**Kick-off: table tennis ball launcher with catching net**

We supply clubs, coaches and keen home players through specialist dealers. They ask for a launcher that one person can set up at the end of any standard table, practise against alone, and put away afterwards. It should throw balls, catch the returns and throw them again. We plan 3,000 a year at a middle price: cost matters, but dealers must be able to replace worn parts with ordinary tools.

**Playing**
- Balls of 40.0 to 40.6 mm; at least 70 in the machine.
- 30 to 80 balls a minute, at 20 to 100 km/h.
- Topspin, backspin and sidespin.
- Placement to both far corners, changing by itself from ball to ball. Height and kind of spin may be set by hand.
- Returns caught across the full 1,525 mm of the table's end and to 500 mm above its surface. Balls that leave the near half sideways should come back too.

**Table**
- Standard 2,740 x 1,525 mm tables, tops 18 to 25 mm thick, aprons up to 50 mm deep below the top.
- No drilling and no marks.

**Handling**
- At most 7 kg, without handset and supply.
- Put away, it fits a locker 400 mm wide, 600 mm deep and 1,000 mm high.
- It must survive a 30 N bump at the highest point of the net's support, and 30 N from thumb and finger on any adjuster.

**Supply and duty**
- 12 V from a separate adapter, 38 W in normal running.
- A separate wired handset plugs in.
- Dry indoor halls, sessions of an hour without a break.

Materials, processes and suppliers are open.

# The design

**What the table and the locker fix**

Returned balls arrive at table height over a width of 1,525 mm, yet everything must go into a locker 400 mm wide. So the catching surface has to fold, and the balls must run by gravity to one low point and be lifted from there.

A floor stand would need legs, and its aim would shift whenever someone kicked it. I hang the machine on the table's end instead. A rubber-faced plate lies on the top, and two hooks reach 195 mm under it and press up with screwed tips. The tips take tops up to 25 mm. There are 126 mm between the table's surface and the hook arms, so a 25 mm top with a 50 mm apron clears.

The order from bottom to top is feeder, basket, lift tube, throwing head. A hopper above the head would feed by gravity, but the returns would still have to be raised to it. The ball leaves 196 mm above the table, so a fast level ball starts higher than the 152.5 mm net.

**Speed and spin within 38 W**

One throwing wheel ties spin to speed. Three wheels give any spin axis, but at 1.2 A each they take 3 x 14.4 = 43 W, over the limit before a ball is fed. Two take 28.8 W, the feeder 4.8 W, and 4.4 W remain for the 5 V side.

The wheels are 50 mm across on 88 mm centres, which leaves 38 mm for a 40 mm ball. At 15,000 rpm the rim runs at 39 m/s, or 141 km/h; 100 km/h needs about 10,600 rpm. A 2.7 g ball at that speed carries 1.0 J, so 80 a minute take only 1.4 W. The upper wheel running faster gives topspin, the lower one backspin. For sidespin the whole head rolls by hand to 80° either way, in clicks of 20°.

The head is two identical ABS shells, one turned half a turn about the ball's path, each with one motor. One mould makes both, and the weight balances about the roll axis, so the spring plungers have little to hold. The wheel slips on a brass adapter with two flats and, once the head is open, comes off with one screw, so a dealer can change a worn wheel. Each motor turns about 5 W into heat (14.4 in, 6 mN m x 1,571 rad/s = 9.4 out), so I slot its well and cover for the wheel's draught.

**Aim**

The far corners lie 14.4° off centre, seen from the pan axis 226 mm behind the table's end. I give the pan 22° each way. The head, about 0.4 kg at 118 mm, has 0.0056 kg m²; reaching 140°/s in 0.05 s takes 0.27 N m. A small servo alone is rated near 0.12 N m, so it drives through an 18-tooth pinion and a 54-tooth sector, which gives 0.35 rated and 1.0 peak. Corner to corner takes about 0.26 s, against 0.75 s between balls.

Pitch runs from -20° to +30° and is clamped by a knob in a curved slot. The head pulls with 0.4 x 9.81 x 0.054 = 0.2 N m; I estimate that the clamp holds 1 N m. The bracket that carries all this is also the upper ball bend, split in halves and moulded in glass-filled nylon.

**Lifting the balls**

A three-pocket rotor at 30 rpm pushes 90 balls a minute into a closed queue, through a bend, up the tube and round to the head. Rated torque gives 0.7 / 0.037 = 19 N, against about 0.3 N for the balls standing in the queue. The reserve is for jams; a stall reverses the rotor. The worm gear holds the queue, so no brake is needed. A small leaf spring keeps the next ball out of the wheels until the feeder pushes it.

**The folding net**

Telescopic arms would pack small but interrupt the trough that the balls roll in. I choose two U-shaped wings of 10 x 1.5 mm steel tube that swing upright. Each carries a mesh trough that falls about 6.0° toward the basket when open. Disc springs press 1,600 N on nylon washers: 2 pivots x 2 faces x 1,600 N x 0.17 x 5.2 mm = 5.7 N m of friction, against an estimated 4.2 N m of weight half folded. A half-folded wing therefore stays where it is left. Before the wings go upright, the head is set straight ahead, because the tips of the folded posts come to rest beside it.

Three identical bent rods of 8 mm C45 hold up the back net. A 30 N bump at the tip acts 533 mm above the socket: 16 N m / 50 mm³ = 320 MPa, under the 565 MPa at which cold-drawn C45 yields. A 6 mm rod would see about 750 MPa. Side nets 1,520 mm long run along the near half, with elastic loops for the table's net posts.

**The way back to the table**

The same bump, with 61 N of weight about 150 mm behind the front plate, puts some 79 N on each hook. At the lower bolt hole of its 12 x 2 mm tube that is about 220 MPa in S355. I don't let the plastic basket carry this. Two 12 x 1.5 mm steel rails inside its rim join the rear plate to the front plate, at about 210 MPa at their lower bolt holes. The front plate's flange runs right across, and takes the hooks' moment out to the rails.

**Making 3,000**

Injection moulds pay for the housings, bends, rotor and sockets, so these get draft, even walls and cored screw posts. Progressive dies for the large sheet parts don't, so plates and stirrups are laser-cut and bent. Frames, rails, hooks and rods are bent tube or bar. The lift tube is sawn from extrusion. Motors, servo, switch, sockets, latches and disc springs are bought.

**Leads, assembly and service**

One seven-core lead winds round the lift tube and unplugs at the feeder's back. Each throw motor has two cores, so no 3 A contact sees more than the driver's 2 A limit. Slack loops follow pan, pitch and roll. The handset has its own five-pin socket.

The feeder is built and screwed under the basket; rails, plates and hooks follow, then the column, the head, the wings and the net. For service, the column lifts out after one plug and two screws.

**Check against the brief**

- Ball size: met; 40.6 mm passes the 43 mm bore and the head's guides, 41.6 mm apart.
- Capacity: about 80 by count, against 70. The second layer lies above the 140 mm side rim, so this is to be tested.
- Rate: the rotor's speed gives up to 90 a minute; how often a pocket stays empty is to be tested.
- Speed: rim speed suffices; ball speed and steady running at 20 km/h are to be tested.
- Spin: met in kind, all three; strength to be tested.
- Far corners: met. Just behind the net the pan reaches only about 640 mm to each side, short of the side lines.
- Catch width: not shown at 500 mm. The wing frames span 1,713 mm and the troughs about 1,600 mm; the posts lean inward, and stand about 1,535 mm apart at 500 mm above the table. A net pull of about 7 N there takes the 5 mm to spare on each side, so the posts must lean less. At the corners the front tubes stand 10 mm above the table and can stop a slow ball; the wings must sit lower. Wings 80 mm shorter on each side would leave only 1,440 mm at the troughs and 1,535 - 160 = 1,375 mm between the posts. Whether balls roll in on a fall of 6.0°, and the width left when the net pulls on the posts, are to be tested.
- Catch height: 553 mm at the mast's tip, but missed between the rods: the net's top edge, 837 mm long over 740 mm, hangs to about 380 mm. It must be cut to about 5 mm more than the span between the tips, which grows beyond 740 mm once the posts lean less, and the sag is then to be tested.
- Side returns: missed as drawn. The side nets narrow to about 100 mm, and nothing leads a stopped ball back; they need more height and a gutter, which are to be tested.
- Table fit: 18 mm tops and 50 mm aprons fit. Under a 25 mm top the tips, screwed fully home, leave 3 mm of play; with threaded ends 3 mm longer the hooks would leave none. An 18 mm top still has 19 - 7 - 3 = 9 mm of thread. The fit on 25 mm is to be tested. So is hooking on: the machine must be tilted to bring the tips in under a deep apron. Marking is to be tested: rubber bears on the top, the underside and the end. Two rubber buffers stand 6 mm out from the front plate. Without them its screw heads, 2.9 mm high, could touch the table's end, and the steel mount bracket would meet the top edge at 3.5 mm. An 18 mm top meets only the buffers' upper 4.5 mm.
- Mass: 6.22 kg with balls, an estimate to be confirmed on the scales.
- Locker: met for the rigid parts, about 334 x 521 x 956 mm against 400 x 600 x 1,000 mm. The cloth must be strapped in; a hook-and-loop strap 1.5 m long, which goes round the upright wings, isn't in the parts list yet and must be added.
- Bump: the mast's rod, the rails and the hooks pass by calculation. The front plate, the plastic table plate, the basket's wall where the hooks' lower nuts clamp it, the mast's plastic socket and the corner posts, whose tips stand slightly higher than the mast's, are to be tested, as is how far the mast leans. On a corner post's peg or latch pin the bump comes to 30 x 575 / 17 = 1,015 N; the nylon knuckle has to be worked out for it.
- 30 N on the adjusters: 30 x 13 / 3.0 = 130 MPa in the pitch knob's brass thread, met there if the C360 is ordered half-hard: it yields at about 310 MPa, which leaves room for tightening. The clamp's hold, the pan gears behind it and the post latches are to be tested.
- Power: missed on the budget of 3.3 A x 12 V = 39.6 W. The motors take 33.6 W; the 5 V side must come down to 4.4 W, which is to be measured. One-hour heating: to be tested.
- Worn parts: met for the wheels, whose treads are bonded on, with a screwdriver. A motor also needs a hexagon key, and a soldering iron or a spare with its lead.
- Cost: not costed; quotes are needed before release.

The friction pivots lose grip as the nylon creeps, and a half-folded wing could then drop on someone. Safe folding is missed until each wing has a latch that locks it half folded and upright without friction. The wing's weight alone gives that latch 4.2 N m to hold; the net's pull, the pin and its place on the hinge plate have to be worked out.

One weak spot stays open: the frame gives a little at the rear because it hangs from one end. How far that shifts the aim has to be worked out.

The wing latches aren't in the model that follows. They hold up its release, and their weight, with that of the strap, the gutters and the higher side nets, must stay within the 0.78 kg left below 7 kg.

design.py (build123d, millimetres) builds the pieces and their assembly, and ends with product, the parts list, where each made piece names the folder of its shop programs. Its other words: bodies: what moves as one, the first standing still; joins: how the copies of a body hold; joints: a tree, each at 0 in the pose drawn; stops: copies that meet at the end of a range; couples: gears, screws, belts and cables; followers: pushed along until they touch; cables: drawn only; order: each copy with the way it comes from, and how far; show: about six seconds of the product at work; stands: false if it is held, hung or bolted down; mounted: what a wall, door or bench holds; slings: cloth or cord fast to two bodies; bends: pressed aside as the other moves; yearly: how many are made in a year; spec: the ratings, loads, sizes and flows of such a product; drives: what moves each axis; tools: tool points with their payload. Part 1 of 3:

FILE: design.py
"""Table tennis serving robot: two-wheel head on a lift tube, ball feeder, table mount and folding recycling net."""
import math
from functools import cache

from build123d import *
from build123d.topology.shape_core import SkipClean


def sin(degrees):
    return math.sin(math.radians(degrees))


def cos(degrees):
    return math.cos(math.radians(degrees))


def tan(degrees):
    return math.tan(math.radians(degrees))


def polar(r, degrees, centre=(0, 0)):
    return centre[0] + r * cos(degrees), centre[1] + r * sin(degrees)


# Mouldings and their screws
WALL, DRAFT, PIN_DRAFT = 2.5, 1, 0.6
PILOT, CLEAR, HEAD_ROOM, BOSS_D = 2.3, 3.2, 6.2, 6.4  # for 2.9 tapping screws
POST_D = HEAD_ROOM + 3.6  # hollow post that a screw is sunk in
M3_CLEAR, M4_CLEAR, M5_CLEAR = 3.4, 4.5, 5.2

# Ball path: ITTF 40+ balls, 40.0 to 40.6
BALL_D, BORE, BEND_R = 40, 43, 50
PIPE_D = BORE + 2 * WALL
LIFT_Y, LIFT_D, LIFT_WALL, LIFT_TOP = 90, 50, 3, 350
SOCKET_D = LIFT_D + 0.15
SOCKET_OUT = SOCKET_D + 2 * WALL

# Feeder
FEEDER_Y, FEEDER_H, FEEDER_BOTTOM_D, FEEDER_TOP_D = -3, 95, 146, 156
FEEDER_EARS = [polar(84, a) for a in (45, 135, 225, 315)]
PANEL_Y, PANEL_H, PANEL_Z = 58, 44, 24  # flat for switch and sockets
PANEL_X = {"switch": -9, "supply": 12, "remote": 32, "lead": -32}
SWITCH_HOLE, JACK_HOLE, GX12_HOLE = (19.2, 12.9), 8.2, 12.2  # KCD1 rocker, 5.5 x 2.1 socket, GX12
ROTOR_Y, TRACK_R, TRACK_Z, TRACK_TOP = -14, 37, 50, 99
WELL_R = TRACK_R + BORE / 2
OUTLET_TURN = math.degrees(math.asin(TRACK_R / (LIFT_Y - ROTOR_Y)))  # the outlet is the tangent that meets the lift tube
OUTLET_RUN = (LIFT_Y - ROTOR_Y) * cos(OUTLET_TURN) - BEND_R
OUTLET_Z = TRACK_Z + BORE / 2
LIFT_FOOT = OUTLET_Z + BEND_R
TRACK_POSTS, TRACK_SEAT = [(x, y) for x in (-42, 42) for y in (-28, 28)], 41
STRIPPER_X, STRIPPER_H = 17, 11
SENSOR_AT, SENSOR_D, SENSOR_EAR = (30, 17), 5, 10  # looks up at the balls in the outlet, beside the line that they roll on
ROTOR_R, ROTOR_Z, ROTOR_H, ROTOR_WALL, POCKETS = 47, 63, 17, 2, 3
STIRRER_AT, STIRRER_D, STIRRER_WIRE, STIRRER_L, STIRRER_GRIP = polar(10, 60), 7, 0.8, 40, 0.3  # its coils spring open over the peg
GEARBOX_Z, FEED_SHAFT_D, FEED_SHAFT_L = 44.5, 6, 18.5  # JGY-370 worm gearmotor
GEARBOX_HOLES = [(x, y) for x in (-9, 24) for y in (-9, 9)]
ELBOW_LUGS, ELBOW_FOOT, SOCKET_DEPTH = [polar(78.5, a, (0, BEND_R)) for a in (-46, -24)], 7, 18
LUG_H = 7
BOARD, BOARD_Y, BOARD_Z, BOARD_T = (66, 88), -12, 10, 1.6
BOARD_HOLES = [(x, y) for x in (-28, 28) for y in (-39, 39)]
PLUGS = {"supply": (-12, 38.5), "remote": (12, 37), "lead": (-28.5, 14), "feed": (27, 26), "sensor": (-24, -6)}

# Basket
BASKET_X, BASKET_Y, BASKET_CORNER, BASKET_RIM, BASKET_TOP = 166, 128, 50, 140, 190
FLOOR_Z, FLOOR_SLOPE = 96, 7  # apex of the conical floor
CHIN_Z, CHIN_SLOPE = 138, 35  # below the front plate the wall runs in to the feeder
EAR_TOP, EAR_HALF, WALL_TOP, WALL_END = 186, 11, 160, 48
BAY_X, COLLAR_TOP, LEAD_HOLE = 42, 132, (-44, 98)
LEAD_D, LEAD_PLUG_D = 5.4, 15

# Hinge plates and table mount
SHEET, SHEET_R = 2, 2
PLATE_X, PLATE_TOP, PLATE_END_Z, PLATE_KNEE, PLATE_BOTTOM, REAR_TOP = 158, 207, 163, 62, 145, 234
PLATE_FACE, PLATE_FLANGE, FLANGE_FROM = BASKET_Y + SHEET, 14, 52
UNDER_FLANGE = PLATE_TOP - SHEET - SHEET_R - 0.5  # what lies on the front plate ends below its bend
PIVOT_X, PIVOT_Z, LOW_ROW, STOP_X, BRACKET_SCREW_X = 111, 198, 177, 152, 61
BRACKET_X, BRACKET_BACK, BRACKET_FOOT, BRACKET_Z, BRACKET_TOP, BRACKET_NOSE = 48, -102, 70, (168, UNDER_FLANGE), 240, -143
BRACKET_THROAT, THROAT_TOP, THROAT_R = PLATE_FLANGE + 1 - PLATE_FACE, PLATE_TOP + 5, 4  # the front plate's flange passes through the cheeks
LAND_TOP, LAND_W = PLATE_TOP - SHEET - 0.2, 4
BRACKET_ROWS = (196, LOW_ROW)
BUFFER, BUFFER_X = (30, 20, 6), 86  # thicker than the screw heads, and enough to keep the bracket's cheeks off the table's top edge
RAIL_D, RAIL_WALL, RAIL_R, RAIL_TOP, RAIL_KNEE = 12, 1.5, 24, 203, 143
RAIL_END, RAIL_SIDE = BASKET_Y - (SHEET + RAIL_D) / 2, (155, 104, 134)
HEEL_BOLTS, HEEL_BOLT_Z, HEEL_RIBS = (-116, -132), 231, (20, 29)
TABLE_Z, PAD_T = 216, 2  # the table's top face
PADDLE_X, PADDLE_Y, PADDLE_H, HEEL_H, HEEL_Y = 72, (-207, -150), 11, 22, (-141, -108)
PADDLE_RIBS, RIB_W, PADDLE_ROUND, PADDLE_WAIST = (-36, -12, 12, 36), 8, 26, 4
HEEL_SEAM, HEEL_KNUCKLE = sum(HEEL_BOLTS) / 2, 20
HOOK_X, HOOK_D, HOOK_WALL, HOOK_R, HOOK_SPLAY = 30, 12, 2, 26, 9
HOOK_TOP, HOOK_BOTTOM, HOOK_REACH, HOOK_END, HOOK_BOLTS = UNDER_FLANGE, 84, 202, 181, (BRACKET_ROWS[0], 184)
HOOK_Y = -BASKET_Y + HOOK_D / 2
HOOK_PITCH, HOOK_THREAD = 1, 24  # M12 x 1
TIP_D, TIP_H, TIP_THREAD, TIP_Z, TIP_TRAVEL = 19, 23, 19, 174, 12  # screwed down, the tips leave 3 of play under a top 25 thick

# Neck and top housing, about the lift tube's axis
COLLAR_Z, COLLAR_H, COLLAR_SCREW_X = 224, 16, 15
COIL_D, COIL_R, COIL_Z, COIL_PITCH, COIL_TURNS = 6.4, 31, 237, 14, 7.5
TOP_X, TOP_FRONT, TOP_REAR, TOP_ROUND = 60, -32, 40, 45
TOP_NECK, TOP_FLOOR, TOP_SEAM, CAP_TOP, CAP_LIP = 332, 368, 440, 482, 1
KEY_W, KEY_NOTCH, DOG_D, DOG_SEAT = 4, 7, 3, 31.8  # the key and the dog screw lie in line at the lift tube's back, and set the pan's zero
WINDOW_X, WINDOW_SILL = 39.5, 372
TOP_POSTS = [(-48, -20), (48, -20), (-27, 23)]
TOP_LEAD_HOLE, MOTOR_LEAD_HOLE, DECK_HOLE = (-34.5, 2), (46, -5), (-52, -4)
LEAD_SLOT, GROMMET_D, MOTOR_LEAD_D = (7, 21), 10, 3.2  # they pass JST XH plugs of seven and of two ways
DECK_Z = TOP_SEAM - 1.5
MODULE, PINION_TEETH, SECTOR_TEETH, SECTOR_CUT, BACKLASH = 1, 18, 54, 11, 0.15
GEAR_Z, GEAR_W, SECTOR_HUB, SQUARE = 459, 6, 12, 8
SERVO_TURN, SERVO_Z = 16, 447
SERVO_AT = polar(MODULE * (PINION_TEETH + SECTOR_TEETH) / 2, SERVO_TURN)
SERVO, SERVO_MID, SERVO_HOLES, SPLINE_D, SPLINE_TEETH = (16.8, 32.4), -7.8, 39.6, 5.8, 24  # mini servo of the 225 size
SERVO_SCREWS = [(SERVO_AT[0], SERVO_AT[1] + SERVO_MID + s * SERVO_HOLES / 2) for s in (-1, 1)]
HEAD_BOARD, HEAD_BOARD_AT, HEAD_BOARD_Z = (30, 32), (-33, 1), 447
HEAD_BOARD_HOLES = [(-11, -12), (11, 12)]
HEAD_PLUGS = {"lead": (-10, 3.5), "servo": (0.5, 11), "upper": (9.5, 1), "lower": (3, -10)}
DECK_SLOTS = [(-28, -21.5), (0, 27)]

# Pan bracket and discharge tube: x along the throw, y up, z to the left
HEAD_Z = 412
PAN_Z = HEAD_Z - BEND_R
PITCH_X, EAR_Z, EAR_T, EAR_R = 64, 27, 3, 20.5
BRACKET_LUGS = [((47, 98), 15), ((44, 17), LUG_H), ((-16, 42), LUG_H)]
SIGHT_HOLE = (40, 43, 56, 62)  # the queue shows through it
PAN_RANGE, PITCH_RANGE, ROLL_RANGE = 22, (-20, 30), 80
TRUNNION_D, CLAMP_R, CLAMP_TURN, INSERT_D, INSERT_L = 7, 15, -70, 5, 6
CLAMP_AT = polar(CLAMP_R, CLAMP_TURN)  # its boss lies ahead of the tube's mouth, out of the balls' way when the head dips
TUBE_L, TUBE_FLANGE, FLANGE_D, DETENT_X, DETENTS, NOTCH = 37, (25.8, 28.2), 55, 33, 18, 0.8
MOUTH_RAKE = 7  # the mouth's top is set back, so that the way stays open at full lob
DETENT_BALL, PLUNGER_D, PLUNGER_L, PLUNGER_Z = 5, 6, 7, PIPE_D / 2 + 0.4  # press-in ball plunger with a collar of 6.5 x 1
DETENT_Z = PIPE_D / 2 - NOTCH + DETENT_BALL / 2
LEAF_T, LEAF_W, LEAF_R, LEAF_Y, LEAF_HOLE, LEAF_SCREW = 0.3, 5, 2, -27, 2.4, 4
LEAF_LEGS, LEAF_BENDS, LEAF_SLOT = (8, 18, 3), (30, 50), (8, 24)
NEXT_BALL = (13, -1.6)  # it lies on the tube's floor, and the queue presses it 0.3 into the spring
KNOB_D, KNOB_H, KNOB_NECK_D, KNOB_NECK, KNOB_SHANK, KNOB_THREAD = 16, 5, 8, 5, 8, 6.5

# Head, about the point between the wheels
WHEEL_X = 54  # ahead of the pitch axis
HEAD_X, HEAD_Y, HEAD_SIDE, HEAD_WALL, HEAD_CORNER = 31, 72.5, 44.5, 2.2, 4
COVER_Z, COVER_FROM, BULGE = 38, 6, [(-8, 50), (-40, 60), (-60, 55.5), (-73, 46)]
WHEEL_Y, WHEEL_D, WHEEL_W, HUB_D = 44, 50, 14, 42  # 38 between the treads
MOTOR_Z, MOTOR_D, MOTOR_L, MOTOR_HOLES, MOTOR_SHAFT = 13, 27.7, 37.8, 16, 2.3  # 385 can motor
SHELL_POST, COVER_SCREW, COVER_NOTCH_Y = (25, 66.5), (22, -26), -36
WELL_VENT, COVER_VENTS = 7, (-16, -22, -28, -44, -50, -56, -62)  # the wheel fans air along the motor's can and out at the back
MUZZLE_D, MUZZLE_L, MUZZLE_FLANGE, MUZZLE_NOTCHES = 62, 14, 67, 20
MUZZLE_THROAT, GUIDE_Z = 9, 20.8
HUB_BORE, HUB_FLATS = 6, 5.1  # the wheel slips on its adapter, and two flats drive it
ADAPTER_D, ADAPTER_FLANGE, ADAPTER_Z, ADAPTER_BORE = HUB_BORE - 0.05, 9, (-7.5, 5, 9.5), 2.32
ADAPTER_FLATS, ADAPTER_FLAT_L = HUB_FLATS - 0.1, 8.5
SHAFT_FLAT, SET_SCREW_Z = 2, sum(ADAPTER_Z[1:]) / 2

# Wings: x along the leg from its pivot, z square to the frame
WING_ANGLE, WING_OPEN = 41, 2
WING_L, WING_Y, WING_D, WING_WALL, WING_R, WING_TAIL = 741, 118, 10, 1.5, 20, 8
STIRRUP_X, STIRRUP_W, STIRRUP_DROP, STIRRUP_TOP, GUSSET = 56, 12, 56, 7, (28, 38)
ROD_D, ROD_R, ROD_Y, ROD_DROP, ROD_END, ROD_HOOKS, ROD_THREADS = 4, 4, 104, 45, 694, (28, 23), (23.5, 18)
ROD_L = math.hypot(ROD_END - STIRRUP_X, ROD_DROP)
ROD_SLOPE = math.degrees(math.atan2(ROD_DROP, ROD_END - STIRRUP_X))
KNUCKLE_BOLT, KNUCKLE_BACK, POST_X, POST_ANGLE, POST_FOLD = 710, 9.5, 744, 98, 79.6
KNUCKLE_T, PEG_D, PEG_AT, FRICTION_D = 3, 7, 17, 14
CHEEK_DEPTH, CHEEK_HEEL, CHEEK_TOE, CHEEK_GUSSET = 24, -26, -10, 22
LATCH_THREAD, LATCH_L, LATCH_PIN, LATCH_STROKE, SPRING_PACK = 6, 12, 4, 4, 3.1
STOP_W, STOP_Z, STOP_REACH, STOP_NUT_Z = 12, (170, 204), 14, 1.6

# Net rods and net
MAST_D, MAST_R, MAST_TAIL, MAST_CHAMFER = 8, 24, 8, 1
MAST_FOOT, MAST_L, MAST_TIP, MAST_LEAN, MAST_BEND = 48, 415, 177, 6, 56
MAST_Y, MAST_BOLTS, SADDLE_FLOOR = 144, (195, 170), 4
FOOT_W, FOOT_L, FOOT_WALL, FOOT_DISC = 15, 42, 3, 26
POST_Y = WING_Y + KNUCKLE_BACK + FOOT_W / 2
CLOTH, TUCK = 0.8, 1
SLEEVE_R, SLEEVE_TAIL, TONGUE, SLEEVE, TIP_SLEEVE = 4.1, 16, 11, (8, MAST_L - 13), (13, MAST_TIP - 10)
TAB_W, TAB_R, TAB_TAIL, TAB_AT = 26, 5.1, 36, (75, 190, 415, 640, 677)
HEM_R, HEM_TAIL, HEM = 2.1, 14, (ROD_R, ROD_L - ROD_R)
BAND_W, TROUGH_Y = 60, 106
NET_Y = WING_Y + TAB_R + 1.5 * CLOTH
NET_MESH, TROUGH_MESH, STRAND, BINDING = 14, 9, 1.8, 5
FOLDS = {"droop": (125, 50, 720), "sag": (55, 30, 505), "belly": (145, 225, 400), "swag": (235, 270, 425), "pouch": (145, 300, 390), "tuck": (50, 270, 510), "hem": (150, 150, 250)}
SIDE_NET_WAIST, SIDE_NET_DROP, SIDE_NET_END = [(160, 8, 295), (160, 104, 295)], 77, [(310, 15, 952), (228, 22, 1017)]

# Where the groups stand
FEEDER = Pos(0, FEEDER_Y, 0)
ROTOR = Pos(0, ROTOR_Y, 0)
OUTLET = Rot(0, 0, OUTLET_TURN)
SENSOR = OUTLET * Pos(SENSOR_AT)
ELBOW = ROTOR * OUTLET * Plane((TRACK_R, OUTLET_RUN, OUTLET_Z), x_dir=(0, 1, 0), z_dir=(1, 0, 0)).location
NECK = Pos(0, LIFT_Y, 0)
PAN = Plane((0, LIFT_Y, PAN_Z), x_dir=(0, -1, 0), z_dir=(-1, 0, 0)).location
TUBE = PAN * Pos(PITCH_X, BEND_R, 0)
HEAD = TUBE * Pos(WHEEL_X, 0, 0)
HALVES = [HEAD, HEAD * Rot(180, 0, 0)]
WHEELS = [half * Pos(0, -WHEEL_Y, 0) for half in HALVES]
WINGS = [Rot(0, 0, turn) * Pos(PIVOT_X, 0, PIVOT_Z) * Rot(0, -WING_ANGLE, 0) for turn in (0, 180)]
TROUGHS = [wing * Pos(STIRRUP_X, 0, -ROD_DROP) * Rot(0, -ROD_SLOPE, 0) for wing in WINGS]
FLIP = Rot(180, 0, 0)


def spot(place, x=0, y=0, z=0):
    return (place * Pos(x, y, z)).position


def way(place, x=0, y=0, z=0):
    return spot(place, x, y, z) - place.position


def facing(point, direction):
    return Plane(point, z_dir=direction).location


POSTS = [Plane(spot(wing, POST_X, s * POST_Y), x_dir=(0, -1, 0), z_dir=way(wing, cos(POST_ANGLE), 0, sin(POST_ANGLE))).location for wing, s in zip(WINGS, (1, -1))]
MAST = Plane((0, MAST_Y, MAST_BOLTS[0]), x_dir=(0, -1, 0), z_dir=(0, 0, 1)).location
MAST_SHIN = Pos(0, 0, MAST_FOOT) * Rot(0, -MAST_LEAN, 0)
MAST_KNEE = MAST_SHIN * Pos(0, 0, MAST_L) * Rot(0, MAST_BEND, 0)


# Features that many pieces share
def outline(*corners):
    """A polygon; a third number rounds that corner."""
    anticlockwise = sum(a[0] * b[1] - a[1] * b[0] for a, b in zip(corners, corners[1:] + corners[:1])) > 0
    with BuildSketch() as sketch:
        Polygon(*[corner[:2] for corner in corners[::1 if anticlockwise else -1]], align=None)
        for x, y, *radius in corners:
            if radius:
                fillet(sketch.vertices().sort_by_distance((x, y, 0))[0], radius[0])
    return sketch.sketch


def oblong(x0, y0, x1, y1, r=0):
    return outline(*[(x, y, r) if r else (x, y) for x, y in ((x0, y0), (x1, y0), (x1, y1), (x0, y1))])


def mirrored(*corners):
    """The right half of an outline, from the bottom up, and its mirror image."""
    return outline(*corners, *[(-x, *rest) for x, *rest in reversed(corners)])


def taper(sketch, z0, z1, draft=DRAFT, mode=Mode.ADD):
    """The sketch, laid at z0 and drawn to z1; its walls lean in on the way."""
    height = (0, 0, abs(z1 - z0))
    solid = Solid.extrude_taper(sketch.face(), height, draft) if draft else Solid.extrude(sketch.face(), height)
    add(Pos(0, 0, z0) * (solid if z1 > z0 else solid.mirror(Plane.XY)), mode=mode)


def boss(d, z0, z1, draft=PIN_DRAFT, mode=Mode.ADD):
    """A round from z0 to z1, d across at z1 and wider at its root."""
    height, root = abs(z1 - z0), Plane((0, 0, z0), z_dir=(0, 0, z1 - z0))
    add(Solid.make_cone(d / 2 + height * tan(draft), d / 2, height, root) if draft else Solid.make_cylinder(d / 2, height, root), mode=mode)


def bore(d, z0, z1, draft=0):
    boss(d, z0, z1, draft, Mode.SUBTRACT)


def pilot(z0, z1, d=PILOT):
    """A cored hole that a tapping screw enters at z0; d is its mean diameter."""
    bore(d - abs(z1 - z0) * tan(PIN_DRAFT), z0, z1, PIN_DRAFT)


def turned(*profile, mode=Mode.ADD):
    """Corners (r, z), revolved about z."""
    add(Solid.revolve((Plane.XZ * outline(*profile)).face(), 360, Axis.Z), mode=mode)


def across(plane, sketch, start, end, mode=Mode.ADD):
    """The sketch on that plane, extruded from start to end along its normal."""
    add(Solid.extrude((plane.offset(start) * sketch).face(), plane.z_dir * (end - start)), mode=mode)


def hexagon(flats):
    return outline(*[polar(flats / 2 / cos(30), a) for a in range(0, 360, 60)])


def bent(points, radius, d, wall=0):
    """Rod or tube through the points, with one bend radius."""
    with BuildPart() as part:
        with BuildLine() as path:
            FilletPolyline(*points, radius=radius)
        with BuildSketch(Plane(points[0], z_dir=Vector(points[1]) - Vector(points[0]))):
            Circle(d / 2)
            if wall:
                Circle(d / 2 - wall, mode=Mode.SUBTRACT)
        sweep(path=path.wire())
    return part.part


# ---------------------------------------------------------------- Feeder and basket
def feeder_body(inset):
    with BuildPart() as part:
        turned((0, inset), (FEEDER_BOTTOM_D / 2 - inset, inset, 6 - inset), (FEEDER_TOP_D / 2 - inset, FEEDER_H), (0, FEEDER_H))
        y, z = PANEL_Y - inset, PANEL_H + inset
        across(Plane.YZ, outline((y, 0), (90, 0), (90, z), (y + z * tan(DRAFT), z)), -80, 80, Mode.SUBTRACT)
    return part.part


def elbow_notch(bottom, top):
    """The way that the lower elbow takes through a wall, in the rotor's frame."""
    r, flare = PIPE_D / 2 + 0.6, (top - bottom) * tan(3)
    with BuildPart() as part:
        notch = outline((TRACK_R - r - flare, top), (TRACK_R - r, bottom, 20), (TRACK_R + r, bottom, 20), (TRACK_R + r + flare, top))
        across(Plane.XZ, notch, -OUTLET_RUN, -OUTLET_RUN - 55)
    return OUTLET * part.part


def make_feeder_housing():
    rotor = Pos(0, ROTOR_Y - FEEDER_Y, 0)
    with BuildPart() as part:
        add(feeder_body(0))
        with Locations(*FEEDER_EARS):
            boss(14, FEEDER_H, FEEDER_H - WALL)
        add(feeder_body(WALL), mode=Mode.SUBTRACT)
        with Locations(*FEEDER_EARS):
            bore(CLEAR, FEEDER_H - WALL, FEEDER_H)
        with Locations(*[rotor * Pos(p) for p in TRACK_POSTS]):
            boss(POST_D, WALL, TRACK_SEAT)
            bore(HEAD_ROOM, 0, TRACK_SEAT - WALL, PIN_DRAFT)
            bore(CLEAR, 0, TRACK_SEAT)
        with Locations(*[(x, y + BOARD_Y) for x, y in BOARD_HOLES]):
            boss(BOSS_D, WALL, BOARD_Z)
            pilot(BOARD_Z, 1.5)
        add(rotor * elbow_notch(TRACK_Z - 1, FEEDER_H + 1), mode=Mode.SUBTRACT)
        with Locations(*[(s * x, ROTOR_Y - FEEDER_Y) for s in (-1, 1) for x in (44, 51, 58)]):  # vents
            taper(oblong(-1.5, -14, 1.5, 14, 1.2), 0, WALL, 0, Mode.SUBTRACT)
        add(panel_holes(WALL + 1), mode=Mode.SUBTRACT)
    return part.part


def panel_holes(depth, out=1):
    w, h = SWITCH_HOLE
    with BuildPart() as part:
        with Locations(Pos(0, PANEL_Y + PANEL_Z * tan(DRAFT), PANEL_Z) * Rot(-90, 0, 0)):
            taper(oblong(PANEL_X["switch"] - w / 2, -h / 2, PANEL_X["switch"] + w / 2, h / 2), -depth, out, 0)
            for name, d in (("supply", JACK_HOLE), ("remote", GX12_HOLE), ("lead", GX12_HOLE)):
                with Locations((PANEL_X[name], 0)):
                    boss(d, -depth, out, 0)
    return part.part


def well_plan(r):
    with BuildSketch() as sketch:
        Circle(r)
        Rectangle(r, r, align=Align.MIN)
    return sketch.sketch


def make_feed_track():
    """The well in which the rotor turns. The low rib peels each ball out of its pocket"""
    top_r, under = WELL_R + (TRACK_TOP - TRACK_Z) * tan(DRAFT), TRACK_Z - WALL
    with BuildPart() as part:
        with Locations(OUTLET):
            taper(well_plan(top_r + WALL), TRACK_TOP, under)
            taper(well_plan(top_r), TRACK_TOP, TRACK_Z, mode=Mode.SUBTRACT)
            taper(oblong(STRIPPER_X - 1.1, -2, STRIPPER_X + 1.1, OUTLET_RUN - 1, 0.8), TRACK_Z, TRACK_Z + STRIPPER_H)
            taper(oblong(TRACK_R - PIPE_D / 2 - 1.5, OUTLET_RUN - 0.6, 80, 80), TRACK_TOP, under, PIN_DRAFT, Mode.SUBTRACT)
        with Locations(*TRACK_POSTS, OUTLET * Pos(TRACK_R, OUTLET_RUN - ELBOW_FOOT), SENSOR * Pos(-SENSOR_EAR, 0)):
            boss(BOSS_D, under, TRACK_SEAT)
            pilot(TRACK_SEAT, under + 1)
        with Locations(SENSOR):
            bore(SENSOR_D + 0.2, under, TRACK_Z)
        with Locations(*GEARBOX_HOLES):
            boss(7.5, under, GEARBOX_Z)
            turned((0, GEARBOX_Z), (1.7, GEARBOX_Z), (1.7, TRACK_Z - 1.66), (3.36, TRACK_Z), (0, TRACK_Z), mode=Mode.SUBTRACT)
        bore(FEED_SHAFT_D + 2, under, TRACK_Z)
    return part.part


def rotor_body(inset):
    top, r = ROTOR_Z + ROTOR_H - inset, BORE / 2 + 0.3 + inset
    with BuildPart() as part:
        boss(2 * (ROTOR_R - 0.3 - inset), ROTOR_Z, top, DRAFT)
        with BuildSketch(mode=Mode.PRIVATE) as pocket:
            SlotCenterPoint((TRACK_R + 20, 0), (TRACK_R, 0), 2 * r)
        with PolarLocations(0, POCKETS):
            taper(pocket.sketch, top, ROTOR_Z, mode=Mode.SUBTRACT)
    return part.part


def d_shaft(d, flat):
    with BuildSketch() as sketch:
        Circle(d / 2)
        with Locations((flat - d / 2, 0)):
            Rectangle(d, d, align=(Align.MIN, Align.CENTER), mode=Mode.SUBTRACT)
    return sketch.sketch


def make_feed_rotor():
    """Three fingers, each of which pushes one ball into the queue"""
    top, shaft_end = ROTOR_Z + ROTOR_H, GEARBOX_Z + FEED_SHAFT_L
    with BuildPart() as part:
        add(rotor_body(0))
        add(rotor_body(ROTOR_WALL), mode=Mode.SUBTRACT)
        boss(10.6, top - ROTOR_WALL, TRACK_Z + 1)
        taper(d_shaft(FEED_SHAFT_D + 0.24, 5.74), TRACK_Z + 1, shaft_end, 0.52, Mode.SUBTRACT)
        bore(FEED_SHAFT_D, TRACK_Z + 1, TRACK_Z + 1.6, 45)
        bore(CLEAR, shaft_end, top)
        bore(HEAD_ROOM, top, shaft_end + WALL, PIN_DRAFT)
        with Locations(STIRRER_AT):
            boss(STIRRER_D - 2 * STIRRER_WIRE + STIRRER_GRIP, top, top + 6, 0)
            bore(2.2, top + 6, top)
    return part.part


def coil_spring(outer, wire, length):
    with BuildPart() as part:
        boss(outer, 0, length, 0)
        bore(outer - 2 * wire, 0, length)
    return part.part


def make_stirrer():
    return coil_spring(STIRRER_D, STIRRER_WIRE, STIRRER_L)


def quarter_pipe(d, centre, start):
    """A quarter of a ring of BEND_R about centre, from that angle on, and only what lies above z = 0."""
    with BuildPart() as part:
        with BuildSketch(Plane((*centre, 0), x_dir=(*polar(1, start), 0), z_dir=(*polar(1, start - 90), 0))):
            with Locations((BEND_R, 0)):
                Circle(d / 2)
                Rectangle(d, d, align=(Align.CENTER, Align.MAX), mode=Mode.SUBTRACT)
        revolve(axis=Axis((*centre, 0), (0, 0, 1)), revolution_arc=90)
    return part.part


def half_turned(*profile, mode=Mode.ADD):
    """Corners (r, y), revolved about y through the half above z = 0."""
    add(Solid.revolve(outline(*profile).face(), 180, Axis((0, 0, 0), (0, -1, 0))), mode=mode)


def lug(height, screwed_from_here):
    """One half of a boss that joins two half shells."""
    if screwed_from_here:
        boss(POST_D, 0, height)
        bore(HEAD_ROOM, height, WALL, PIN_DRAFT)
        bore(CLEAR, 0, WALL)
    else:
        boss(POST_D, 0, height)
        bore(HEAD_ROOM, height, LUG_H, PIN_DRAFT) if height > LUG_H else None
        pilot(0, LUG_H)


def lower_elbow(screwed_from_here):
    """Half of the bend from the feeder up into the lift tube"""
    foot, top = TRACK_SEAT - OUTLET_Z, BEND_R + SOCKET_DEPTH
    with BuildPart() as part:
        add(quarter_pipe(PIPE_D, (0, BEND_R), -90))
        with Locations((BEND_R, 0)):
            half_turned((0, BEND_R - WALL), (SOCKET_OUT / 2, BEND_R - WALL + 0.5), (SOCKET_OUT / 2, top), (0, top + 1))
        taper(outline((-ELBOW_FOOT - 5, foot - WALL), (3, foot - WALL), (3, -BORE / 2), (0.3, -BORE / 2), (0.3, foot), (-ELBOW_FOOT - 5, foot)), 0, 6, PIN_DRAFT)
        with Locations(*ELBOW_LUGS):
            lug(LUG_H, screwed_from_here)
        add(quarter_pipe(BORE, (0, BEND_R), -90), mode=Mode.SUBTRACT)
        with Locations((BEND_R, 0)):
            half_turned((0, BEND_R - 0.5), (SOCKET_D / 2, BEND_R), (SOCKET_D / 2, top - 1), (SOCKET_D / 2 + 0.6, top + 2), (0, top + 2), mode=Mode.SUBTRACT)
        with Locations(Pos(-ELBOW_FOOT, foot, 0) * Rot(90, 0, 0)):
            bore(CLEAR, -1, WALL + 1)
        across(Plane.XZ, outline((-1, 0), (0, 0), (PIPE_D * tan(DRAFT), PIPE_D), (-1, PIPE_D)), -30, PIPE_D / 2 + 1, Mode.SUBTRACT)
    return part.part


def make_lower_elbow_right():
    return lower_elbow(True)


def make_lower_elbow_left():
    with BuildPart() as part:
        add(lower_elbow(False))
        mirror(about=Plane.XY, mode=Mode.REPLACE)
    return part.part


def chin_z(y, inset):
    return CHIN_Z - (y + BASKET_Y) * tan(CHIN_SLOPE) + inset / cos(CHIN_SLOPE)


@cache
def basket_body(inset):
    apex = FLOOR_Z - (WALL - inset) / cos(FLOOR_SLOPE)
    with BuildPart() as part:
        taper(oblong(inset - BASKET_X, inset - BASKET_Y, BASKET_X - inset, BASKET_Y - inset, BASKET_CORNER - inset), BASKET_TOP, 80, PIN_DRAFT)
        with Locations(ROTOR):
            turned((0, apex), (260, apex + 260 * tan(FLOOR_SLOPE)), (260, 200), (0, 200), mode=Mode.INTERSECT)
        fillet([e for e in part.edges() if e.bounding_box().max.Z < BASKET_RIM and e.bounding_box().min.Z > FLOOR_Z], 9 - inset)
        across(Plane.YZ, outline((-140, chin_z(-140, inset)), (-140, 80), (-60, 80), (-60, chin_z(-60, inset))), -200, 200, Mode.SUBTRACT)
    return part.part


def above_rim():
    """Low at the sides, where the troughs come in, and where the rails meet the plates; high at the four ears."""
    return mirrored((WALL_END, WALL_TOP), (WALL_END + 4, BASKET_RIM), (PIVOT_X - EAR_HALF - 10, BASKET_RIM), (PIVOT_X - EAR_HALF, EAR_TOP),
                    (PIVOT_X + EAR_HALF, EAR_TOP), (PIVOT_X + EAR_HALF + 16, BASKET_RIM), (250, BASKET_RIM), (250, 260))


def bay(grow, top):
    """The recess in the front wall in which the hooks stand"""
    lean = (top - 90) * tan(PIN_DRAFT)
    with BuildPart() as part:
        taper(oblong(-BAY_X - grow - lean, -150, BAY_X + grow + lean, HOOK_Y + HOOK_D / 2 + grow + lean), 90, top, PIN_DRAFT)
    return part.part


def basket_collar(grow):
    """The collar that holds the lower elbow's socket"""
    with BuildPart() as part:
        with Locations(NECK):
            boss(SOCKET_OUT + 0.4 + 2 * grow, FLOOR_Z, COLLAR_TOP, 5)
    return part.part


def basket_side_holes(side, out=5):
    with BuildPart() as part:
        holes = [(x, LOW_ROW, BASKET_Y) for x in (-PIVOT_X, PIVOT_X)] + [(x, HOOK_BOLTS[1], BASKET_Y - HOOK_D) for x in (-HOOK_X, HOOK_X) if side < 0]
        with Locations(*[facing((x, side * y, z), (0, side, 0)) for x, z, y in holes]):
            boss(M4_CLEAR, -WALL - 1, out, 0)
    return part.part


def make_basket():
    roof_x = STRIPPER_X - 2.5
    with BuildPart() as part:
        with Locations(FEEDER):  # skirt and bosses that meet the feeder housing
            turned((FEEDER_TOP_D / 2 - WALL + 0.3, FEEDER_H), (FEEDER_TOP_D / 2, FEEDER_H), (FEEDER_TOP_D / 2 + 0.2, 110), (FEEDER_TOP_D / 2 - WALL + 0.1, 110))
            with Locations(*FEEDER_EARS):
                boss(BOSS_D, 110, FEEDER_H)
        with Locations(ROTOR * OUTLET):
            taper(oblong(TRACK_R - PIPE_D / 2 - 2, OUTLET_RUN, TRACK_R + PIPE_D / 2 + 2, 110), FEEDER_H, 111, mode=Mode.SUBTRACT)
            taper(oblong(STRIPPER_X - 1.2, 0, STRIPPER_X + 1.2, OUTLET_RUN - 3, 0.9), 104, ROTOR_Z + ROTOR_H + 2, PIN_DRAFT)
        add(basket_body(0))
        add(basket_body(WALL), mode=Mode.SUBTRACT)
        across(Plane.XZ, above_rim(), -150, 150, Mode.SUBTRACT)
        with BuildPart() as inside:
            add(bay(WALL, BASKET_TOP))
            across(Plane.YZ, outline((-160, WALL_TOP), (WALL - BASKET_Y, WALL_TOP), (7 - BASKET_Y, BASKET_TOP), (-160, BASKET_TOP)), -60, 60, Mode.SUBTRACT)
            add(basket_collar(WALL))
            add(basket_body(WALL / 2), mode=Mode.INTERSECT)
        add([bay(0, BASKET_TOP), basket_collar(0)], mode=Mode.SUBTRACT)
        with Locations(polar(-9, 90 + OUTLET_TURN, (0, LIFT_Y))):  # room for the inside of the bend
            bore(42, FLOOR_Z, 107, 33)
        with BuildSketch(Plane(ROTOR * OUTLET).offset(FLOOR_Z - 5)):  # mouth; the quarter that is left roofs the outlet
            Circle(WELL_R)
            with Locations((roof_x, -2)):
                Rectangle(WELL_R, 2 * WELL_R, align=Align.MIN, mode=Mode.SUBTRACT)
        extrude(amount=15, mode=Mode.SUBTRACT)
        with Locations(*[FEEDER * Pos(p) for p in FEEDER_EARS]):
            pilot(FEEDER_H, FEEDER_H + 8)
        with Locations(LEAD_HOLE):
            bore(LEAD_PLUG_D + 2, FLOOR_Z, BASKET_RIM)
        add([basket_side_holes(-1), basket_side_holes(1)], mode=Mode.SUBTRACT)
    return part.part


def make_lift_tube():
    length = LIFT_TOP - LIFT_FOOT
    with BuildPart() as part:
        boss(LIFT_D, 0, length, 0)
        bore(LIFT_D - 2 * LIFT_WALL, 0, length)
        with BuildSketch(Plane.XZ):
            with Locations((0, length)):
                SlotOverall(2 * KEY_NOTCH, KEY_W, rotation=90)
            with Locations((0, COLLAR_Z - LIFT_FOOT)):
                Circle(DOG_D / 2)
        extrude(amount=-LIFT_D, mode=Mode.SUBTRACT)
    return part.part


def make_neck_collar():
    """The dog screw locates it on the lift tube, and solvent is then wicked in. The column lifts out once it is unplugged and unscrewed from the rear plate"""
    r, h, reach = LIFT_D / 2 + 0.08, COLLAR_H / 2, BASKET_Y - LIFT_Y
    with BuildPart() as part:
        turned((0, -h), (r + WALL, -h), (r + WALL + 0.2, 0), (r + WALL, h), (0, h))
        across(Plane.XY, mirrored((COLLAR_SCREW_X, 0), (COLLAR_SCREW_X, reach), (6, reach), (5, DOG_SEAT)), -WALL / 2, WALL / 2)
        with Locations(facing((0, DOG_SEAT, 0), (0, -1, 0))):
            boss(BOSS_D, 0, 8, 0)
            pilot(0, 8)
        with Locations(*[facing((x, reach, 0), (0, -1, 0)) for x in (-COLLAR_SCREW_X, COLLAR_SCREW_X)]):
            boss(BOSS_D, 0, 18, 0)
            pilot(0, 14)
        turned((0, -h), (r + 0.15, -h), (r, 0), (r + 0.15, h), (0, h), mode=Mode.SUBTRACT)
    return part.part


def circuit_board(size, holes, d):
    with BuildPart() as part:
        with BuildSketch():
            RectangleRounded(*size, 2)
            with Locations(*holes):
                Circle(d / 2, mode=Mode.SUBTRACT)
        extrude(amount=BOARD_T)
    return part.part


def make_control_board():
    return circuit_board(BOARD, BOARD_HOLES, CLEAR)


def make_head_board():
    return circuit_board(HEAD_BOARD, HEAD_BOARD_HOLES, CLEAR)


# ---------------------------------------------------------------- Top housing and pan drive
def top_plan(inset):
    x, front, rear = TOP_X - inset, TOP_FRONT + inset, TOP_REAR - inset
    return mirrored((x, front, 7 - inset), (x, rear, TOP_ROUND - inset))


def top_body(inset, end, edge):
    """From the seam to the closed end, of the housing or of its cap."""
    end += math.copysign(inset, TOP_SEAM - end)
    with BuildPart() as part:
        taper(top_plan(inset), TOP_SEAM, end)
        fillet(part.edges().group_by(Axis.Z)[-1 if end > TOP_SEAM else 0], edge - inset)
    return part.part


def top_window():
    """The pan bracket swings in it, and stops at its edges."""
    flare = (TOP_SEAM + 1 - WINDOW_SILL) * tan(DRAFT)
    with BuildPart() as part:
        across(Plane.XZ, mirrored((WINDOW_X, WINDOW_SILL, 14), (WINDOW_X + flare, TOP_SEAM + 1)), 20, 40)
    return part.part


def make_top_housing():
    journal, play = PIPE_D / 2 + 0.15, PIPE_D / 2 + 3
    with BuildPart() as part:
        add(top_body(0, TOP_FLOOR, 4))
        turned((0, TOP_NECK), (SOCKET_OUT / 2, TOP_NECK), (SOCKET_OUT / 2 + 0.3, PAN_Z - 4), (play + WALL, PAN_Z - 2), (play + WALL + 0.2, TOP_FLOOR + 2), (0, TOP_FLOOR + 2))
        add(top_body(WALL, TOP_FLOOR, 4), mode=Mode.SUBTRACT)
        turned((0, TOP_NECK), (SOCKET_D / 2 + 0.6, TOP_NECK), (SOCKET_D / 2 + 0.15, TOP_NECK + 1), (SOCKET_D / 2 - 0.04, LIFT_TOP), (journal, LIFT_TOP),
               (journal + 0.12, PAN_Z - 0.5), (journal + 0.6, PAN_Z), (play, PAN_Z), (play + 0.2, TOP_FLOOR + 4), (0, TOP_FLOOR + 4), mode=Mode.SUBTRACT)
        key = oblong(0.05 - KEY_W / 2, LIFT_D / 2 - LIFT_WALL + 0.4, KEY_W / 2 - 0.05, LIFT_D / 2 + 1)
        taper(key, LIFT_TOP, LIFT_TOP - 3, 0)
        taper(key, LIFT_TOP - 3, LIFT_TOP - 4, 30)
        add(top_window(), mode=Mode.SUBTRACT)
        with Locations(*TOP_POSTS):
            boss(POST_D, TOP_FLOOR + WALL, DECK_Z)
            bore(HEAD_ROOM, TOP_FLOOR, DECK_Z - WALL, PIN_DRAFT)
            bore(CLEAR, TOP_FLOOR, DECK_Z)
        with Locations(TOP_LEAD_HOLE):
            w, l = LEAD_SLOT
            taper(oblong(-w / 2, -l / 2, w / 2, l / 2, 1), TOP_FLOOR, TOP_FLOOR + WALL, 0, Mode.SUBTRACT)
        with Locations(MOTOR_LEAD_HOLE, (-MOTOR_LEAD_HOLE[0], MOTOR_LEAD_HOLE[1])):
            bore(GROMMET_D, TOP_FLOOR, TOP_FLOOR + WALL)
    return part.part


def make_deck():
    """Carries the servo, the head board and the pan axis' upper bearing, and locates the cap"""
    top, (w, l) = DECK_Z + WALL, SERVO
    with BuildPart() as part:
        taper(top_plan(WALL + 0.2), DECK_Z, top)
        boss(SECTOR_HUB + 4.6, top, top + 5)
        bore(SECTOR_HUB + 0.15, top + 5, DECK_Z, PIN_DRAFT)
        with Locations(*SERVO_SCREWS):
            boss(5.4, top, SERVO_Z)
            pilot(SERVO_Z, DECK_Z, 1.7)
        with Locations(*[Pos(HEAD_BOARD_AT) * Pos(p) for p in HEAD_BOARD_HOLES]):
            boss(BOSS_D, top, HEAD_BOARD_Z)
            pilot(HEAD_BOARD_Z, DECK_Z)
        with Locations((SERVO_AT[0], SERVO_AT[1] + SERVO_MID)):
            taper(oblong(-w / 2 - 0.3, -l / 2 - 0.3, w / 2 + 0.3, l / 2 + 0.3), DECK_Z, top, 0, Mode.SUBTRACT)
        with Locations(*TOP_POSTS):
            bore(CLEAR, DECK_Z, top)
        with Locations(DECK_HOLE):  # open to the edge: the lead is laid in
            taper(oblong(-15, -LEAD_D / 2 - 0.5, LEAD_D / 2 + 0.5, LEAD_D / 2 + 0.5, 3), DECK_Z, top, 0, Mode.SUBTRACT)
        with Locations(*DECK_SLOTS):
            taper(oblong(-10, -4.5, 10, 4.5, 4), DECK_Z, top, 0, Mode.SUBTRACT)
    return part.part


def make_cap():
    roof = CAP_TOP - WALL
    with BuildPart() as part:
        add(top_body(0, CAP_TOP, 3.5))
        taper(top_plan(-CAP_LIP), TOP_SEAM, TOP_SEAM + 2.5)
        add(top_body(WALL, CAP_TOP, 3.5), mode=Mode.SUBTRACT)
        taper(mirrored((TOP_X - 12, TOP_FRONT + 10, 4), (TOP_X - 12, TOP_REAR - 12, 34)), CAP_TOP, CAP_TOP - 0.5, 20, Mode.SUBTRACT)  # label field
        with Locations(*TOP_POSTS):
            boss(5.6, roof, DECK_Z + WALL)
            pilot(DECK_Z + WALL, DECK_Z + WALL + 26)
        boss(10, roof, GEAR_Z + GEAR_W + 0.3)  # keeps the sector down
        bore(6.6, GEAR_Z + GEAR_W, roof, PIN_DRAFT)
    return part.part


def gear_teeth(teeth, numbers):
    """Involute teeth of 20 degrees, as one chain of edges; tooth 0 points along x."""
    pitch = MODULE * teeth / 2
    base, root, tip = pitch * cos(20), pitch - 1.25 * MODULE, pitch + MODULE
    roll = lambda r: math.degrees(math.tan(a := math.acos(min(base / r, 1))) - a)
    half = lambda r: 90 / teeth - math.degrees(BACKLASH / 4 / pitch) + roll(pitch) - roll(r)
    radii = [max(base, root), (max(base, root) + tip) / 2, tip]
    with BuildLine() as line:
        for k in numbers:
            at = k * 360 / teeth
            for s in (-1, 1):
                ThreePointArc(*[polar(r, at + s * half(r)) for r in radii])
                if root < base:
                    Line(polar(root, at + s * half(root)), polar(base, at + s * half(base)))
                Line(polar(root, at + s * half(root)), polar(root, at + s * 180 / teeth))
            Line(polar(tip, at - half(tip)), polar(tip, at + half(tip)))
    return line.line


def serration(d):
    """The servo's spline, d over its teeth."""
    return outline(*[polar(d / 2 - 0.3 * (k % 2), k * 180 / SPLINE_TEETH) for k in range(2 * SPLINE_TEETH)])


def make_pan_pinion():
    """Keyed by the servo's spline and held by its centre screw"""
    with BuildPart() as part:
        with BuildSketch():
            make_face(gear_teeth(PINION_TEETH, range(PINION_TEETH)).edges())
        extrude(amount=GEAR_W + 1.5)
        taper(serration(SPLINE_D + 0.1), 0, 3, 0, Mode.SUBTRACT)
        bore(2.8, 0, GEAR_W)
        bore(10, GEAR_W + 1.5, 5)
    return part.part


def make_pan_sector():
    """Its hub is the upper pin of the pan axis; the square end turns the bracket"""
    top, shoulder, root = GEAR_Z + GEAR_W, DECK_Z - 0.5, MODULE * (SECTOR_TEETH / 2 - 1.25)
    half = SECTOR_CUT * 180 / SECTOR_TEETH
    with BuildPart() as part:
        with BuildSketch(Plane.XY.offset(GEAR_Z).rotated((0, 0, SERVO_TURN))):
            with BuildLine():
                add(gear_teeth(SECTOR_TEETH, range(-(SECTOR_CUT // 2), SECTOR_CUT // 2 + 1)))
                Polyline(polar(root, half), (0, 6.6), (0, -6.6), polar(root, -half))
            make_face()
            Circle(6.6)
        extrude(amount=GEAR_W)
        with Locations(Rot(0, 0, SERVO_TURN)):
            taper(outline((3.5, -5.8), (19.5, -12.4), (23.3, 0), (19.5, 12.4), (3.5, 5.8), (6.3, 2), (6.3, -2)), top, GEAR_Z + WALL, mode=Mode.SUBTRACT)
        turned((0, shoulder), (SECTOR_HUB / 2 - 0.4, shoulder), (SECTOR_HUB / 2 - 0.05, shoulder + 0.4), (SECTOR_HUB / 2 + 0.17, GEAR_Z), (0, GEAR_Z))
        taper(oblong(-SQUARE / 2, -SQUARE / 2, SQUARE / 2, SQUARE / 2, 1), shoulder, shoulder - 8, PIN_DRAFT)
        bore(7, top, shoulder + WALL, PIN_DRAFT)
        bore(4, shoulder + WALL, shoulder - 8, PIN_DRAFT)
    return part.part


def ear_plan():
    with BuildSketch() as sketch:
        add(outline((BEND_R - WALL, BEND_R - 27), (BEND_R + 3, BEND_R - 27), (PITCH_X, BEND_R - EAR_R), (PITCH_X, BEND_R + EAR_R), (BEND_R + 3, BEND_R + 27), (BEND_R - WALL, BEND_R + 27)))
        with BuildLine():
            arc = CenterArc((PITCH_X, BEND_R), EAR_R, -90, 180)
            Line(arc @ 0, arc @ 1)
        make_face()
    return sketch.sketch


def pan_bracket(right):
    """Half of the upper bend. It turns on the lift tube's axis, and its ear carries the discharge tube."""
    top, socket = DECK_Z - 0.5 - PAN_Z, SQUARE / 2 + 0.05
    with BuildPart() as part:
        taper(ear_plan(), 0, EAR_Z + EAR_T, PIN_DRAFT)
        across(Plane.XZ, outline((BEND_R, 0), (100, 0), (100, EAR_Z), (BEND_R + EAR_Z * tan(DRAFT), EAR_Z)), -100, 0, Mode.SUBTRACT)
        add(quarter_pipe(PIPE_D, (BEND_R, 0), 90))
        half_turned((0, LIFT_TOP + 1 - PAN_Z), (PIPE_D / 2 - 0.6, LIFT_TOP + 0.5 - PAN_Z), (PIPE_D / 2, LIFT_TOP + 1.2 - PAN_Z), (PIPE_D / 2, 0),
                    (PIPE_D / 2 + 2.2, 0.05), (PIPE_D / 2 + 2.2, 2), (0, WALL))
        taper(outline((-socket - WALL, 45), (socket + WALL, 58), (socket + WALL, top), (-socket - WALL, top)), 0, socket + WALL, PIN_DRAFT)
        taper(outline((-socket, 52), (socket, 59), (socket, top + 1), (-socket, top + 1)), 0, socket, PIN_DRAFT, Mode.SUBTRACT)
        taper(outline((34, 71), (BEND_R, 73), (BEND_R, 96), (44, 98)), 0, 2)  # web under the top boss
        taper(outline((34, 19), (42, 13), (BEND_R - 1, 17), (BEND_R - 1, 27), (40, 25)), 0, 2)
        for at, height in BRACKET_LUGS:
            with Locations(at):
                lug(height, right)
        add(quarter_pipe(BORE, (BEND_R, 0), 90), mode=Mode.SUBTRACT)
        half_turned((0, -20), (BORE / 2 + 0.8, -20), (BORE / 2 + 0.8, LIFT_TOP - PAN_Z), (BORE / 2, -6), (BORE / 2, 0), (0, 0), mode=Mode.SUBTRACT)
        with Locations(facing((BEND_R, BEND_R, 0), (1, 0, 0))):
            bore(BORE, 0, 2)
        taper(oblong(*SIGHT_HOLE, 6), EAR_Z + EAR_T, 10, PIN_DRAFT, Mode.SUBTRACT)
        with BuildSketch(Plane((PITCH_X, BEND_R, EAR_Z))):
            Circle(TRUNNION_D / 2 + 0.1)
            if right:  # the clamp knob's slot, whose ends are the pitch stops
                with BuildLine():
                    slot = CenterArc((0, 0), CLAMP_R, CLAMP_TURN + PITCH_RANGE[0] + 0.5, PITCH_RANGE[1] - PITCH_RANGE[0] - 1)
                SlotArc(slot, 4.3)
        extrude(amount=EAR_T, mode=Mode.SUBTRACT)
    return part.part


def make_pan_bracket_left():
    return pan_bracket(False)


def make_pan_bracket_right():
    with BuildPart() as part:
        add(pan_bracket(True))
        mirror(about=Plane.XY, mode=Mode.REPLACE)
    return part.part


# ---------------------------------------------------------------- Head
ALONG_X = Rot(0, 90, 0)


def leaf_way(beyond=0):
    """The slot through which the ball spring reaches in, and the pilot hole of its screw"""
    start, end = LEAF_SLOT
    with BuildPart() as part:
        across(Plane.YZ, oblong(LEAF_Y - beyond, -LEAF_W / 2 - 0.3, 1 - BORE / 2, LEAF_W / 2 + 0.3), start, end)
        with Locations(facing((LEAF_SCREW, LEAF_Y, 0), (0, 1, 0))):
            boss(1.7, -beyond, 4.7, 0)
    return part.part

def make_discharge_tube():
    """The head rolls on it: flange, stop lug and a ring of detent notches"""
    r, (rear, front), pad = PIPE_D / 2, TUBE_FLANGE, EAR_Z - 0.1
    lug_half = (FLANGE_D / 2 + 0.7) * cos(ROLL_RANGE) - sin(ROLL_RANGE)
    with BuildPart() as part:
        with Locations(ALONG_X):
            turned((0, -2.5), (r, 0), (r, rear - 0.15), (FLANGE_D / 2, rear + 0.35), (FLANGE_D / 2, front), (r, front), (r - 0.1, TUBE_L), (0, TUBE_L))
        for s in (-1, 1):
            taper(oblong(rear, r, front, FLANGE_D / 2 + 3.5), 0, s * lug_half, PIN_DRAFT)
            boss(12, 0, s * pad)
            boss(TRUNNION_D, s * pad, s * (EAR_Z + EAR_T + 0.1), 0)
            pilot(s * (EAR_Z + EAR_T + 0.1), s * (BORE / 2 + 1.8))
        with Locations(CLAMP_AT):
            boss(9, 0, -EAR_Z, DRAFT)
            bore(INSERT_D, -EAR_Z, -EAR_Z + INSERT_L)  # the clamp's brass insert is moulded in
        across(Plane.YZ, oblong(LEAF_Y, -LEAF_W / 2 - 0.3, 1 - r, LEAF_W / 2 + 0.3), 0.5, LEAF_SLOT[0])  # land for the ball spring
        add(leaf_way(), mode=Mode.SUBTRACT)
        for s in (-1, 1):
            taper(outline((-3, 6), (0, 7), (MOUTH_RAKE, r + 1), (-3, r + 1)), s * EAR_Z, 0, PIN_DRAFT, Mode.SUBTRACT)
        with Locations(ALONG_X):
            bore(BORE, TUBE_L, -8, PIN_DRAFT)
            with PolarLocations(DETENT_Z, DETENTS):
                bore(DETENT_BALL + 0.02, front + 1, TUBE_L)
    return part.part


def make_ball_spring():
    """Holds the next ball back until the feeder pushes it. It is screwed on outside the tube, so that the balls meet only its ramp"""
    with BuildPart() as part:
        with BuildSketch():
            with BuildLine():
                flat = Line((0, 0), (LEAF_LEGS[0], 0))
                up = JernArc(flat @ 1, flat % 1, LEAF_R, LEAF_BENDS[0])
                ramp = Line(up @ 1, up @ 1 + (up % 1) * LEAF_LEGS[1])
                down = JernArc(ramp @ 1, ramp % 1, LEAF_R + LEAF_T, -LEAF_BENDS[1])
                Line(down @ 1, down @ 1 + (down % 1) * LEAF_LEGS[2])
                offset(amount=LEAF_T, side=Side.RIGHT)
            make_face()
        extrude(amount=LEAF_W / 2, both=True)
        with Locations(facing((LEAF_SCREW, 0, 0), (0, 1, 0))):
            bore(LEAF_HOLE, -1, 1)
    return part.part


def make_pitch_knob():
    """M4 thumb screw with a knurled head"""
    r, neck, top = KNOB_D / 2, KNOB_NECK_D / 2, KNOB_NECK + KNOB_H
    with BuildPart() as part:
        turned((0, -KNOB_SHANK), (1.5, -KNOB_SHANK), (2, 0.5 - KNOB_SHANK), (2, 0), (neck, 0), (neck, KNOB_NECK), (r - 0.5, KNOB_NECK), (r, KNOB_NECK + 0.5), (r, top), (0, top))
    return part.part


def head_plan(inset):
    return oblong(inset - HEAD_X, inset - HEAD_Y, HEAD_X - inset, HEAD_Y - inset, HEAD_CORNER - inset)


def shell_body(inset):
    low, step = COVER_Z - inset, COVER_FROM + inset
    with BuildPart() as part:
        taper(head_plan(inset), 0, HEAD_SIDE - inset)
        fillet(part.edges().group_by(Axis.Z)[-1], 2.8 - inset)
        across(Plane.YZ, outline((-90, low), (step, low), (step + 0.3, low + 15), (-90, low + 15)), -40, 40, Mode.SUBTRACT)
    return part.part


def well_vents():
    """Four slots that lay the motor's can open to the wheel's draught"""
    with BuildPart() as part:
        with Locations((0, -WHEEL_Y)):
            with PolarLocations(MOTOR_D / 2, 4, 45):
                taper(oblong(-3.5, -WELL_VENT / 2, 3.5, WELL_VENT / 2, 1), COVER_Z, MOTOR_Z - 2, PIN_DRAFT)
    return part.part


def make_head_shell():
    """Both halves of the head are this piece, the one turned half a turn about the muzzle."""
    side, (px, py), tube_front = COVER_Z - HEAD_WALL, SHELL_POST, TUBE_FLANGE[1] + 0.2 - WHEEL_X
    with BuildPart() as part:
        add(shell_body(0))
        with Locations(Rot(0, 0, -90)):  # neck, which runs on the discharge tube
            half_turned((0, -HEAD_X - 6.5), (PIPE_D / 2 + 2.4, -HEAD_X - 6), (PIPE_D / 2 + 2.4, -HEAD_X + 1), (0, -HEAD_X + 1))
        add(shell_body(HEAD_WALL), mode=Mode.SUBTRACT)
        with Locations((0, -WHEEL_Y)):  # motor well
            boss(MOTOR_D + 4.6, side, MOTOR_Z - 2)
            bore(MOTOR_D + 0.3, COVER_Z, MOTOR_Z, PIN_DRAFT)
            bore(10.2, MOTOR_Z - 2, MOTOR_Z)
            with GridLocations(MOTOR_HOLES, 0, 2, 1):
                bore(2.7, MOTOR_Z - 2, MOTOR_Z)
        add(well_vents(), mode=Mode.SUBTRACT)
        with Locations((-px, -py), (px, -py)):
            boss(POST_D - 0.4, side, 0)
            bore(HEAD_ROOM - 0.4, COVER_Z, 4, PIN_DRAFT)
            bore(CLEAR, 0, 4)
            bore(5.4, 0, 1.6)
        with Locations((-px, py), (px, py)):
            boss(POST_D - 0.4, HEAD_SIDE - HEAD_WALL, 0)
            boss(5.2, 0, -1.4)  # locates the other half
            pilot(-1.4, 12)
            bore(HEAD_ROOM - 0.4, HEAD_SIDE, 12, PIN_DRAFT)
        with Locations((-COVER_SCREW[0], COVER_SCREW[1]), COVER_SCREW):
            boss(BOSS_D, side, COVER_Z - 8)
            pilot(COVER_Z, COVER_Z - 8)
        taper(oblong(-HEAD_X + 1.5, -1.08, tube_front + 1, 1.08), side + 1, FLANGE_D / 2 + 0.7, PIN_DRAFT)  # roll stop
        taper(oblong(HEAD_X - 7, -1.1, HEAD_X - 1.5, 1.1), side + 1, MUZZLE_D / 2 + 0.9, PIN_DRAFT)  # key for the muzzle ring
        for y, roof in ((-14, side), (14, HEAD_SIDE - HEAD_WALL)):  # ribs behind the two flanges
            taper(oblong(tube_front - 0.1, y - 1, tube_front + 8, y + 1), roof, 20.8, PIN_DRAFT)
            taper(oblong(HEAD_X - 13, y - 1, HEAD_X - 5, y + 1), roof, 24, PIN_DRAFT)
        with BuildPart():  # keeps the ball in line with the muzzle when the head is rolled
            start, end = TUBE_L + 0.5 - WHEEL_X, HEAD_X - MUZZLE_THROAT - 0.5
            taper(oblong(start - 2, -1, end, 1), side + 1, GUIDE_Z, PIN_DRAFT)
            ramp = outline((start - 3, GUIDE_Z), (start + 6, GUIDE_Z), (start + 0.1, PIPE_D / 2 - 1.5), (start, PIPE_D / 2 + 0.5), (start - 3, PIPE_D / 2 + 0.5))
            across(Plane.XZ, ramp, -2, 2, Mode.SUBTRACT)
        with Locations((DETENT_X - WHEEL_X, 0)):  # seat of the ball plunger
            seat = PLUNGER_Z + 1
            boss(PLUNGER_D + 3, side, seat)
            bore(PLUNGER_D + 1, PIPE_D / 2, seat)
            bore(PLUNGER_D - 0.08, seat, PLUNGER_Z + PLUNGER_L + 0.5)
            bore(PLUNGER_D - 0.4, seat, side, PIN_DRAFT)
        with Locations(ALONG_X):
            bore(PIPE_D + 0.3, -HEAD_X - 8, -HEAD_X + HEAD_WALL + 1)
            bore(MUZZLE_D + 0.3, HEAD_X - HEAD_WALL - 1, HEAD_X + 1)
    return part.part


def cover_body(inset):
    lean = COVER_Z * tan(DRAFT) + inset
    with BuildPart() as part:
        taper(outline((lean - HEAD_X, lean - HEAD_Y, HEAD_CORNER - lean), (HEAD_X - lean, lean - HEAD_Y, HEAD_CORNER - lean),
                      (HEAD_X - lean, COVER_FROM - 0.1 - inset), (lean - HEAD_X, COVER_FROM - 0.1 - inset)), COVER_Z, 65)
        with BuildSketch(Plane.YZ):
            with BuildLine():
                crown = Spline(*[(y, z - inset * 1.1) for y, z in [(COVER_FROM + 1, HEAD_SIDE), *BULGE]], tangents=[(-1, 0.1), (-1, -0.9)])
                Polyline(crown @ 1, (BULGE[-1][0], COVER_Z - 1), (COVER_FROM + 1, COVER_Z - 1), crown @ 0)
            make_face()
        extrude(amount=HEAD_X, both=True, mode=Mode.INTERSECT)
        if not inset:
            fillet([e for e in part.edges() if e.bounding_box().min.Z > COVER_Z + 2 and e.bounding_box().min.Y < COVER_FROM - 2], 1.8)
    return part.part


def cover_notches(grow=0):
    """In the cover's rear wall: the way out for the motor's lead, and the vents"""
    with BuildPart() as part:
        for y, half, high in [(COVER_NOTCH_Y, 2.1, 4.5), *[(y, 1.2, 10) for y in COVER_VENTS]]:
            with Locations((0, y)):
                across(Plane.YZ, mirrored((half + 0.3 + grow, COVER_Z - 1), (half + grow, COVER_Z + high + grow, 1)), -HEAD_X - 1, -HEAD_X + 3.4)
    return part.part


def make_motor_cover():
    screws = [(-COVER_SCREW[0], COVER_SCREW[1]), COVER_SCREW]
    with BuildPart() as part:
        add(cover_body(0))
        add(cover_body(HEAD_WALL), mode=Mode.SUBTRACT)
        with BuildPart():
            with Locations(*screws):
                boss(POST_D - 0.4, 62, COVER_Z)
            add(cover_body(1), mode=Mode.INTERSECT)
        with Locations(*screws):
            bore(HEAD_ROOM - 0.4, 62, COVER_Z + WALL, PIN_DRAFT)
            bore(CLEAR, COVER_Z, COVER_Z + WALL)
        add(cover_notches(), mode=Mode.SUBTRACT)
    return part.part
